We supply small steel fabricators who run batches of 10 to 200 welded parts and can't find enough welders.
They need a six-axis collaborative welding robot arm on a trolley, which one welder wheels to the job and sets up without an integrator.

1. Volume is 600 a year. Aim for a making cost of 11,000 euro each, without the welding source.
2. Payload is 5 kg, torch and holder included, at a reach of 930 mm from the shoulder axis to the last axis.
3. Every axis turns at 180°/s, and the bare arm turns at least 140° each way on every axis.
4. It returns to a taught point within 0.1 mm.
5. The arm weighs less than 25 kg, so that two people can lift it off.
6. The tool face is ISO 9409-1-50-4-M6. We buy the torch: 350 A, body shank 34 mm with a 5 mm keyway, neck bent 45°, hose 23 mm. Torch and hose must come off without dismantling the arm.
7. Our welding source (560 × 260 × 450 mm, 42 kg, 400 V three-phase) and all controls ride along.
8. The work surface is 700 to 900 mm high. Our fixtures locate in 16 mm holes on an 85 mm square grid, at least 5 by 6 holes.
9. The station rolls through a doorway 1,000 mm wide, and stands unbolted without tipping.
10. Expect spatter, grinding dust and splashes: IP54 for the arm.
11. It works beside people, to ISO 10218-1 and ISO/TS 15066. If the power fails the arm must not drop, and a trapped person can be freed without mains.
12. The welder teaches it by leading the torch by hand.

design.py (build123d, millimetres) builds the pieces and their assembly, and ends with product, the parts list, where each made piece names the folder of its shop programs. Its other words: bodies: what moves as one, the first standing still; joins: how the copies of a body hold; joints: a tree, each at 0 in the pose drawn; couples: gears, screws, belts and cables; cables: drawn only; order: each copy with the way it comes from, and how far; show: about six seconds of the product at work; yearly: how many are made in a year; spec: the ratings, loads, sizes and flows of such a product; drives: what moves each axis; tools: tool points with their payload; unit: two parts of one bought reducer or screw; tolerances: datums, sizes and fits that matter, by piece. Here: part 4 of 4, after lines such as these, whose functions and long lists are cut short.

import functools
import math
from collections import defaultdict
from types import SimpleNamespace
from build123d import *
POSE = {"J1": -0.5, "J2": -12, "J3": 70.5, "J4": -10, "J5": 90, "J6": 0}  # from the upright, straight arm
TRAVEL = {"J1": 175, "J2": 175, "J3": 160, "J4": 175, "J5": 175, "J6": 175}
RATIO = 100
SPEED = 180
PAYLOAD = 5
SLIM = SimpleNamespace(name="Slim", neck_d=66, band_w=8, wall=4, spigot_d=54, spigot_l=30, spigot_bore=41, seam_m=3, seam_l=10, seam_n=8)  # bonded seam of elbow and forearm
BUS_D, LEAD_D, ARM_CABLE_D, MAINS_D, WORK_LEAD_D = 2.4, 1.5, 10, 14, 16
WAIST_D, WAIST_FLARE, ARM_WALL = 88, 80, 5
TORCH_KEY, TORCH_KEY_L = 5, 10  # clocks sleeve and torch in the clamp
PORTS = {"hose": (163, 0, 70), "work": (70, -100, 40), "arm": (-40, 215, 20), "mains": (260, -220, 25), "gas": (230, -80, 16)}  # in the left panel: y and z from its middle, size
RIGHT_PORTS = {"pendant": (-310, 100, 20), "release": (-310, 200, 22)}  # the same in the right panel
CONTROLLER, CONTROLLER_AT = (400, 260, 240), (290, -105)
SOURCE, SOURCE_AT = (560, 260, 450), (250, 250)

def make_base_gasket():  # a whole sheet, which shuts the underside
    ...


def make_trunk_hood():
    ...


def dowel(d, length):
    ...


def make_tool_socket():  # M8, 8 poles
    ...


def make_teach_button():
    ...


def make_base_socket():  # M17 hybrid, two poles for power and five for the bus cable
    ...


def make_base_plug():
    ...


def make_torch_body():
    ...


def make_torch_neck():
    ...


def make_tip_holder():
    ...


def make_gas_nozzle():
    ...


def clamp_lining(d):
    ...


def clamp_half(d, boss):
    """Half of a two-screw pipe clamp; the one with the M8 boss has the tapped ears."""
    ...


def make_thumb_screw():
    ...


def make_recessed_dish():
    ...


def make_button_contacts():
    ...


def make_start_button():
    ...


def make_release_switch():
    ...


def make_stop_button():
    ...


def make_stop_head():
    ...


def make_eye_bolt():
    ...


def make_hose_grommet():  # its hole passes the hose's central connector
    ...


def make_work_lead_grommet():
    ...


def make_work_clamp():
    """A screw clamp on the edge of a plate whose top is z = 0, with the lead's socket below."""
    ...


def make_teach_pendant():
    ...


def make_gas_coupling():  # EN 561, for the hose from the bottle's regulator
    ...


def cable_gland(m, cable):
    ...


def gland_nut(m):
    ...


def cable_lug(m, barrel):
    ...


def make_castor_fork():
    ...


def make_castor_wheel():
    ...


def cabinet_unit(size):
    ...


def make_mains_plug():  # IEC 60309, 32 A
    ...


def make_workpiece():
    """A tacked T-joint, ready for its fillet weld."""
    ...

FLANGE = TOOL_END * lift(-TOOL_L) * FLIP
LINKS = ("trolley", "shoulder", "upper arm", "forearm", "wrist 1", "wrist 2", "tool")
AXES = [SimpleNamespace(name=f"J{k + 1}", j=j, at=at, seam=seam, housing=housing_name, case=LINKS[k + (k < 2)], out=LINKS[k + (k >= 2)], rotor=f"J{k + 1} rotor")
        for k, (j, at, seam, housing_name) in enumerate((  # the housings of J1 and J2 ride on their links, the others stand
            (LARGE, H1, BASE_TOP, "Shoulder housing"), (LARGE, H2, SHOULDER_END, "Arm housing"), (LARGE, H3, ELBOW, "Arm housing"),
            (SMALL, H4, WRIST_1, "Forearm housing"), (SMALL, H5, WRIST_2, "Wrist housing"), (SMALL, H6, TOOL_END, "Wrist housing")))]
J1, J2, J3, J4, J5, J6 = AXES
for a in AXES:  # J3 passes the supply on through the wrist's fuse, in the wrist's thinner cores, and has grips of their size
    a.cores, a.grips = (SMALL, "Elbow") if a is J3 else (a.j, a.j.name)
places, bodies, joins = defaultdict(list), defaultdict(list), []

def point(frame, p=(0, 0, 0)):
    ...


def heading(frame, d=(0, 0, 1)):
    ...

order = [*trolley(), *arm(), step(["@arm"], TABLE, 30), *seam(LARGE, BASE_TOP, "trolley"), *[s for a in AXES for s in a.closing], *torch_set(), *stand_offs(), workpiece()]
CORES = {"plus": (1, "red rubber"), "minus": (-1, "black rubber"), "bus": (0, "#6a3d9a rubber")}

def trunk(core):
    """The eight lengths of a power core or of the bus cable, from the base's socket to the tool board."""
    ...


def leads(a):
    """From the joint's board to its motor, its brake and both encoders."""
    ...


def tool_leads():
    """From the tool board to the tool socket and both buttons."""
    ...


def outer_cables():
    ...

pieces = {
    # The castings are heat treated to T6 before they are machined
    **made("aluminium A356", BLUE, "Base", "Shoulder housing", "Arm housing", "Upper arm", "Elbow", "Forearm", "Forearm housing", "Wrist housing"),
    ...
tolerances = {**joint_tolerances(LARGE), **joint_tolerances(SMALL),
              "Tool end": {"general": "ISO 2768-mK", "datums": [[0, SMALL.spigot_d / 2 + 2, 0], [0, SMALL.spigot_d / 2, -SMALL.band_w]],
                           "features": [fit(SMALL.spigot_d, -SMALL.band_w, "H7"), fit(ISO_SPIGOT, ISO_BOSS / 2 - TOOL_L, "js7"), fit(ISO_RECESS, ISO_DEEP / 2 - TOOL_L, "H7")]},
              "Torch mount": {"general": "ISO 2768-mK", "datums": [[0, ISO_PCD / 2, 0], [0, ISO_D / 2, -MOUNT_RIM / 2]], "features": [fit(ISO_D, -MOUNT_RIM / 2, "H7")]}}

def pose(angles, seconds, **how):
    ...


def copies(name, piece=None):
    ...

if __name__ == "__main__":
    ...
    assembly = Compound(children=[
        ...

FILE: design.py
        *copies("Tool socket", make_tool_socket()),  # Tool socket
        *copies("Base socket", make_base_socket()),  # Base socket
        *copies("Base plug", make_base_plug()),  # Base plug
        *copies("Base gasket", make_base_gasket()),  # Base gasket
        *copies("Trunk plug", make_trunk_hood()),  # Trunk plug
        *copies("Trunk socket", make_trunk_hood()),  # Trunk socket
        *copies("Torch body", make_torch_body()),  # Torch body
        *copies("Torch neck", make_torch_neck()),  # Torch neck
        *copies("Tip holder", make_tip_holder()),  # Tip holder
        *copies("Gas nozzle", make_gas_nozzle()),  # Gas nozzle
        *copies("Upper pipe clamp", clamp_half(WAIST_D, True)),  # Upper pipe clamp
        *copies("Upper clamp back", clamp_half(WAIST_D, False)),  # Upper clamp back
        *copies("Upper clamp lining", clamp_lining(WAIST_D)),  # Upper clamp lining
        *copies("Fore pipe clamp", clamp_half(SLIM.neck_d, True)),  # Fore pipe clamp
        *copies("Fore clamp back", clamp_half(SLIM.neck_d, False)),  # Fore clamp back
        *copies("Fore clamp lining", clamp_lining(SLIM.neck_d)),  # Fore clamp lining
        *copies("Thumb screw", make_thumb_screw()),  # Thumb screw
        *copies("Eye bolt", make_eye_bolt()),  # Eye bolt
        *copies("Castor fork", make_castor_fork()),  # Castor fork
        *copies("Castor wheel", make_castor_wheel()),  # Castor wheel
        *copies("Controller", cabinet_unit(CONTROLLER)),  # Controller
        *copies("Welding source", cabinet_unit(SOURCE)),  # Welding source
        *copies("Recessed dish", make_recessed_dish()),  # Recessed dish
        *copies("Start button", make_start_button()),  # Start button
        *copies("Emergency stop", make_stop_button()),  # Emergency stop
        *copies("Emergency stop head", make_stop_head()),  # Emergency stop head
        *copies("Contact block", make_button_contacts()),  # Contact block
        *copies("Hose grommet", make_hose_grommet()),  # Hose grommet
        *copies("Arm cable gland", cable_gland(PORTS["arm"][2], ARM_CABLE_D)),  # Arm cable gland
        *copies("Arm gland nut", gland_nut(PORTS["arm"][2])),  # Arm gland nut
        *copies("Mains cable gland", cable_gland(PORTS["mains"][2], MAINS_D)),  # Mains cable gland
        *copies("Mains gland nut", gland_nut(PORTS["mains"][2])),  # Mains gland nut
        *copies("Gas coupling", make_gas_coupling()),  # Gas coupling
        *copies("Gas coupling nut", gland_nut(PORTS["gas"][2])),  # Gas coupling nut
        *copies("Earth lug", cable_lug(6, 5)),  # Earth lug
        *copies("Work clamp", make_work_clamp()),  # Work clamp
        *copies("Work lead grommet", make_work_lead_grommet()),  # Work lead grommet
        *copies("Teach pendant", make_teach_pendant()),  # Teach pendant
        *copies("Pendant cable gland", cable_gland(RIGHT_PORTS["pendant"][2], ARM_CABLE_D)),  # Pendant cable gland
        *copies("Pendant gland nut", gland_nut(RIGHT_PORTS["pendant"][2])),  # Pendant gland nut
        *copies("Brake release switch", make_release_switch()),  # Brake release switch
        *copies("Teach button", make_teach_button()),  # Teach button

        *copies("Torch key", dowel(TORCH_KEY, TORCH_KEY_L)),  # Torch key
        *copies("Workpiece", make_workpiece()),  # Workpiece
        *copies("Mains plug", make_mains_plug()),  # Mains plug
        *copies("Reader screw"),  # Reader screw
        *copies("Cover screw"),  # Cover screw
        *copies("Base screw"),  # Base screw
        *copies("Mount screw"),  # Mount screw
        *copies("Bracket screw"),  # Bracket screw
        *copies("Pinch screw"),  # Pinch screw
        *copies("Handle stud"),  # Handle stud
        *copies("Castor screw"),  # Castor screw
        *copies("Unit screw"),  # Unit screw
        *copies("Earth screw"),  # Earth screw
        *copies("Stay nut"),  # Stay nut
        *copies("Cradle nut"),  # Cradle nut
        *copies("Earth nut"),  # Earth nut
        *copies("Panel screw"),  # Panel screw
        *copies("Clamp screw"),  # Clamp screw
        *copies("Dish screw"),  # Dish screw
        *copies("Base pin"),  # Base pin
        *copies("Tool pin"),  # Tool pin
        *copies("Key pin"),  # Key pin
        *copies("Bracket pin"),  # Bracket pin
    ])

product = {
    "name": "Six-axis collaborative welding robot arm on its trolley",
    "yearly": 600,
    "pieces": pieces,
    "bodies": {body: bodies[body] for body in (*LINKS, *[a.rotor for a in AXES])},
    "joins": joins,
    "tolerances": tolerances,
    # The ranges are the arm's own; on the trolley the controller's zones stop it short of the table, of itself and of the hose's slack
    "joints": [*[{"name": a.name, "type": "hinge", "on": LINKS[k], "moves": LINKS[k + 1], "at": point(a.at), "axis": heading(a.at),
                  "range": [-TRAVEL[a.name] - POSE[a.name], TRAVEL[a.name] - POSE[a.name]]} for k, a in enumerate(AXES)],
               *[{"name": a.rotor, "type": "hinge", "on": a.case, "moves": a.rotor, "at": point(a.at, (0, 0, a.j.rear_z)), "axis": heading(a.at)} for a in AXES]],
    "couples": [{"follows": a.rotor, "drive": a.name, "ratio": RATIO if a in (J1, J2) else -RATIO, "between": a.generator + a.output, "unit": True} for a in AXES],
    # The reducers, 70 % efficient, set the torques: 14.3 A lasting and 20.4 A peak at J1 to J3, 3.5 and 6.2 A at J4 to J6. J1 to J3 reach their speed at light load,
    # and about 120 at full
    "drives": [{"joint": a.name, "by": a.stator + a.magnets, "rated": a.j.rated, "peak": a.j.peak, "speed": SPEED, "brake": True} for a in AXES],
    "tools": [{"on": "Tool end-1", "at": point(FLANGE), "payload_kg": PAYLOAD}],  # the 2.8 kg of the torch set are part of it, not on top of it
    # Supply rails
    #   400 V 32 A, three phases: mains plug, gland, welding source with its main switch; earth wire to its own stud on the floor plate.
    #   230 V 6 A: fused outlet of the source to the controller.
    #   48 V 15 A, 25 A for a second: controller, through its two-channel safety relay, arm cable, base socket, trunk connector and the red and black cores of 2 mm2,
    #     from board to board. J3's board feeds the wrist's cores of 0.6 mm2 through a fuse of 6.3 A. The black core, never switched and earthed at the controller, returns all rails.
    #   SAFE, 48 V, fused 1 A, 0.6 A drawn: a second pair of that relay's contacts, and a core of the violet cable. It alone feeds the brakes; no motor can feed it.
    #   AUX, 48 V, fused 1 A, 0.15 A drawn, 0.7 with the tool's full load: controller and its battery, never switched, and a core of the violet cable. It feeds the converters
    #     of each servo board (12 V, and 3.3 V for processors, bus and encoders), and the tool board while the motors' rail is off. So all positions are read through any stop.
    #   24 V 1 A: made on the tool board behind its fuse of 1 A, for the tool socket with its two inputs and two outputs.
    #   Arc, to 350 A: source, hose, torch; back through the work clamp and its own lead of 70 mm2. The source stops if current strays into its earth wire.
    #   Shielding gas, 15 l/min from the user's bottle: coupling, blue hose, the source's valve, hose, nozzle.
    # Drivers and inputs
    #   Each joint has two processors with their own clocks. The drive reads the motor encoder and the three shunts, and works the bridge. The monitor reads the output encoder,
    #     and the shunts through amplifiers of its own. They check each other, and each reports to one channel of the controller, which holds speed, force and zones to their limits.
    #   Each motor: three half bridges of its joint's board, three orange leads. The gate drivers have their 12 V only while SAFE is live and the monitor permits it.
    #   Each brake (48 V): three low-side switches in series, with a 24 V clamp that lets the brake close in 20 ms; grey lead. The drive works the first, the motors' rail holds
    #     the second, and the monitor the third. So a lost motor supply, either processor or a fault of the 3.3 V closes the brake.
    #   Each encoder: an SPI port of its processor, grey leads.
    #   All boards: CAN, on a shielded pair of the violet cable; transceivers for 60 V behind clamps of 40 V. Start button and pendant: controller inputs, grey cables.
    #     Teach buttons: inputs of the tool board, grey leads.
    #   Emergency stops, enabling switch, guard terminals and either channel of the controller: safety relay, yellow cable. The source's enable drops and the drives brake;
    #     after 0.3 s the relay opens the motors' rail and SAFE, so that all brakes close and the gate drivers die, whatever a board's program does.
    #   Brake release: the key switch lets the battery feed SAFE while the pendant's enabling switch is held; that alone lifts no brake. One axis is chosen on the pendant, and only
    #     its two processors get the command. Its monitor stands in for the motors' rail, the drive shorts the windings, and the brake closes again above 10 degrees a second.
    # The hose is laid into its holders from the side, and slides in them
    "cables": [*outer_cables(), *tool_leads(), *[run for core in CORES for run in trunk(core)], *[lead for a in AXES for lead in leads(a)]],
    "order": order,
    "show": [pose((-15, 11, 10, -7, 2, 15), 0.7), pose((-15, 10.1, 23.9, 5.9, 1.8, 15.4), 0.5),
             pose((-4.1, 10.7, 23.3, 5.6, 0.6, 4.6), 1, steady=True), pose((6.7, 13.7, 20.3, 5.6, -0.7, -6.1), 1, steady=True),
             pose((6.5, 16, 0, -12, -1, -6), 0.4), pose((45, 15, -20, -20, -40, 115), 1.1), pose((-20, 10, -10, 10, 25, -65), 1.3),
             pose((0, 0, 0, 0, 0, 0), 0.7)],
    "spec": {"grams": 22000 + 3300 + 205000,  # the arm; torch set and stand-offs, and trolley with controller and source, are estimates
             "volts": 400, "watts": 310,  # the trolley's supply, but the arm's own draw at 48 V, without the arc
             "ip": 54,  # the arm alone; the trolley is open for air and service
             "mates": [["Tool end-1", "PCD 50"], ["Base-1", "PCD 152"]]},
}
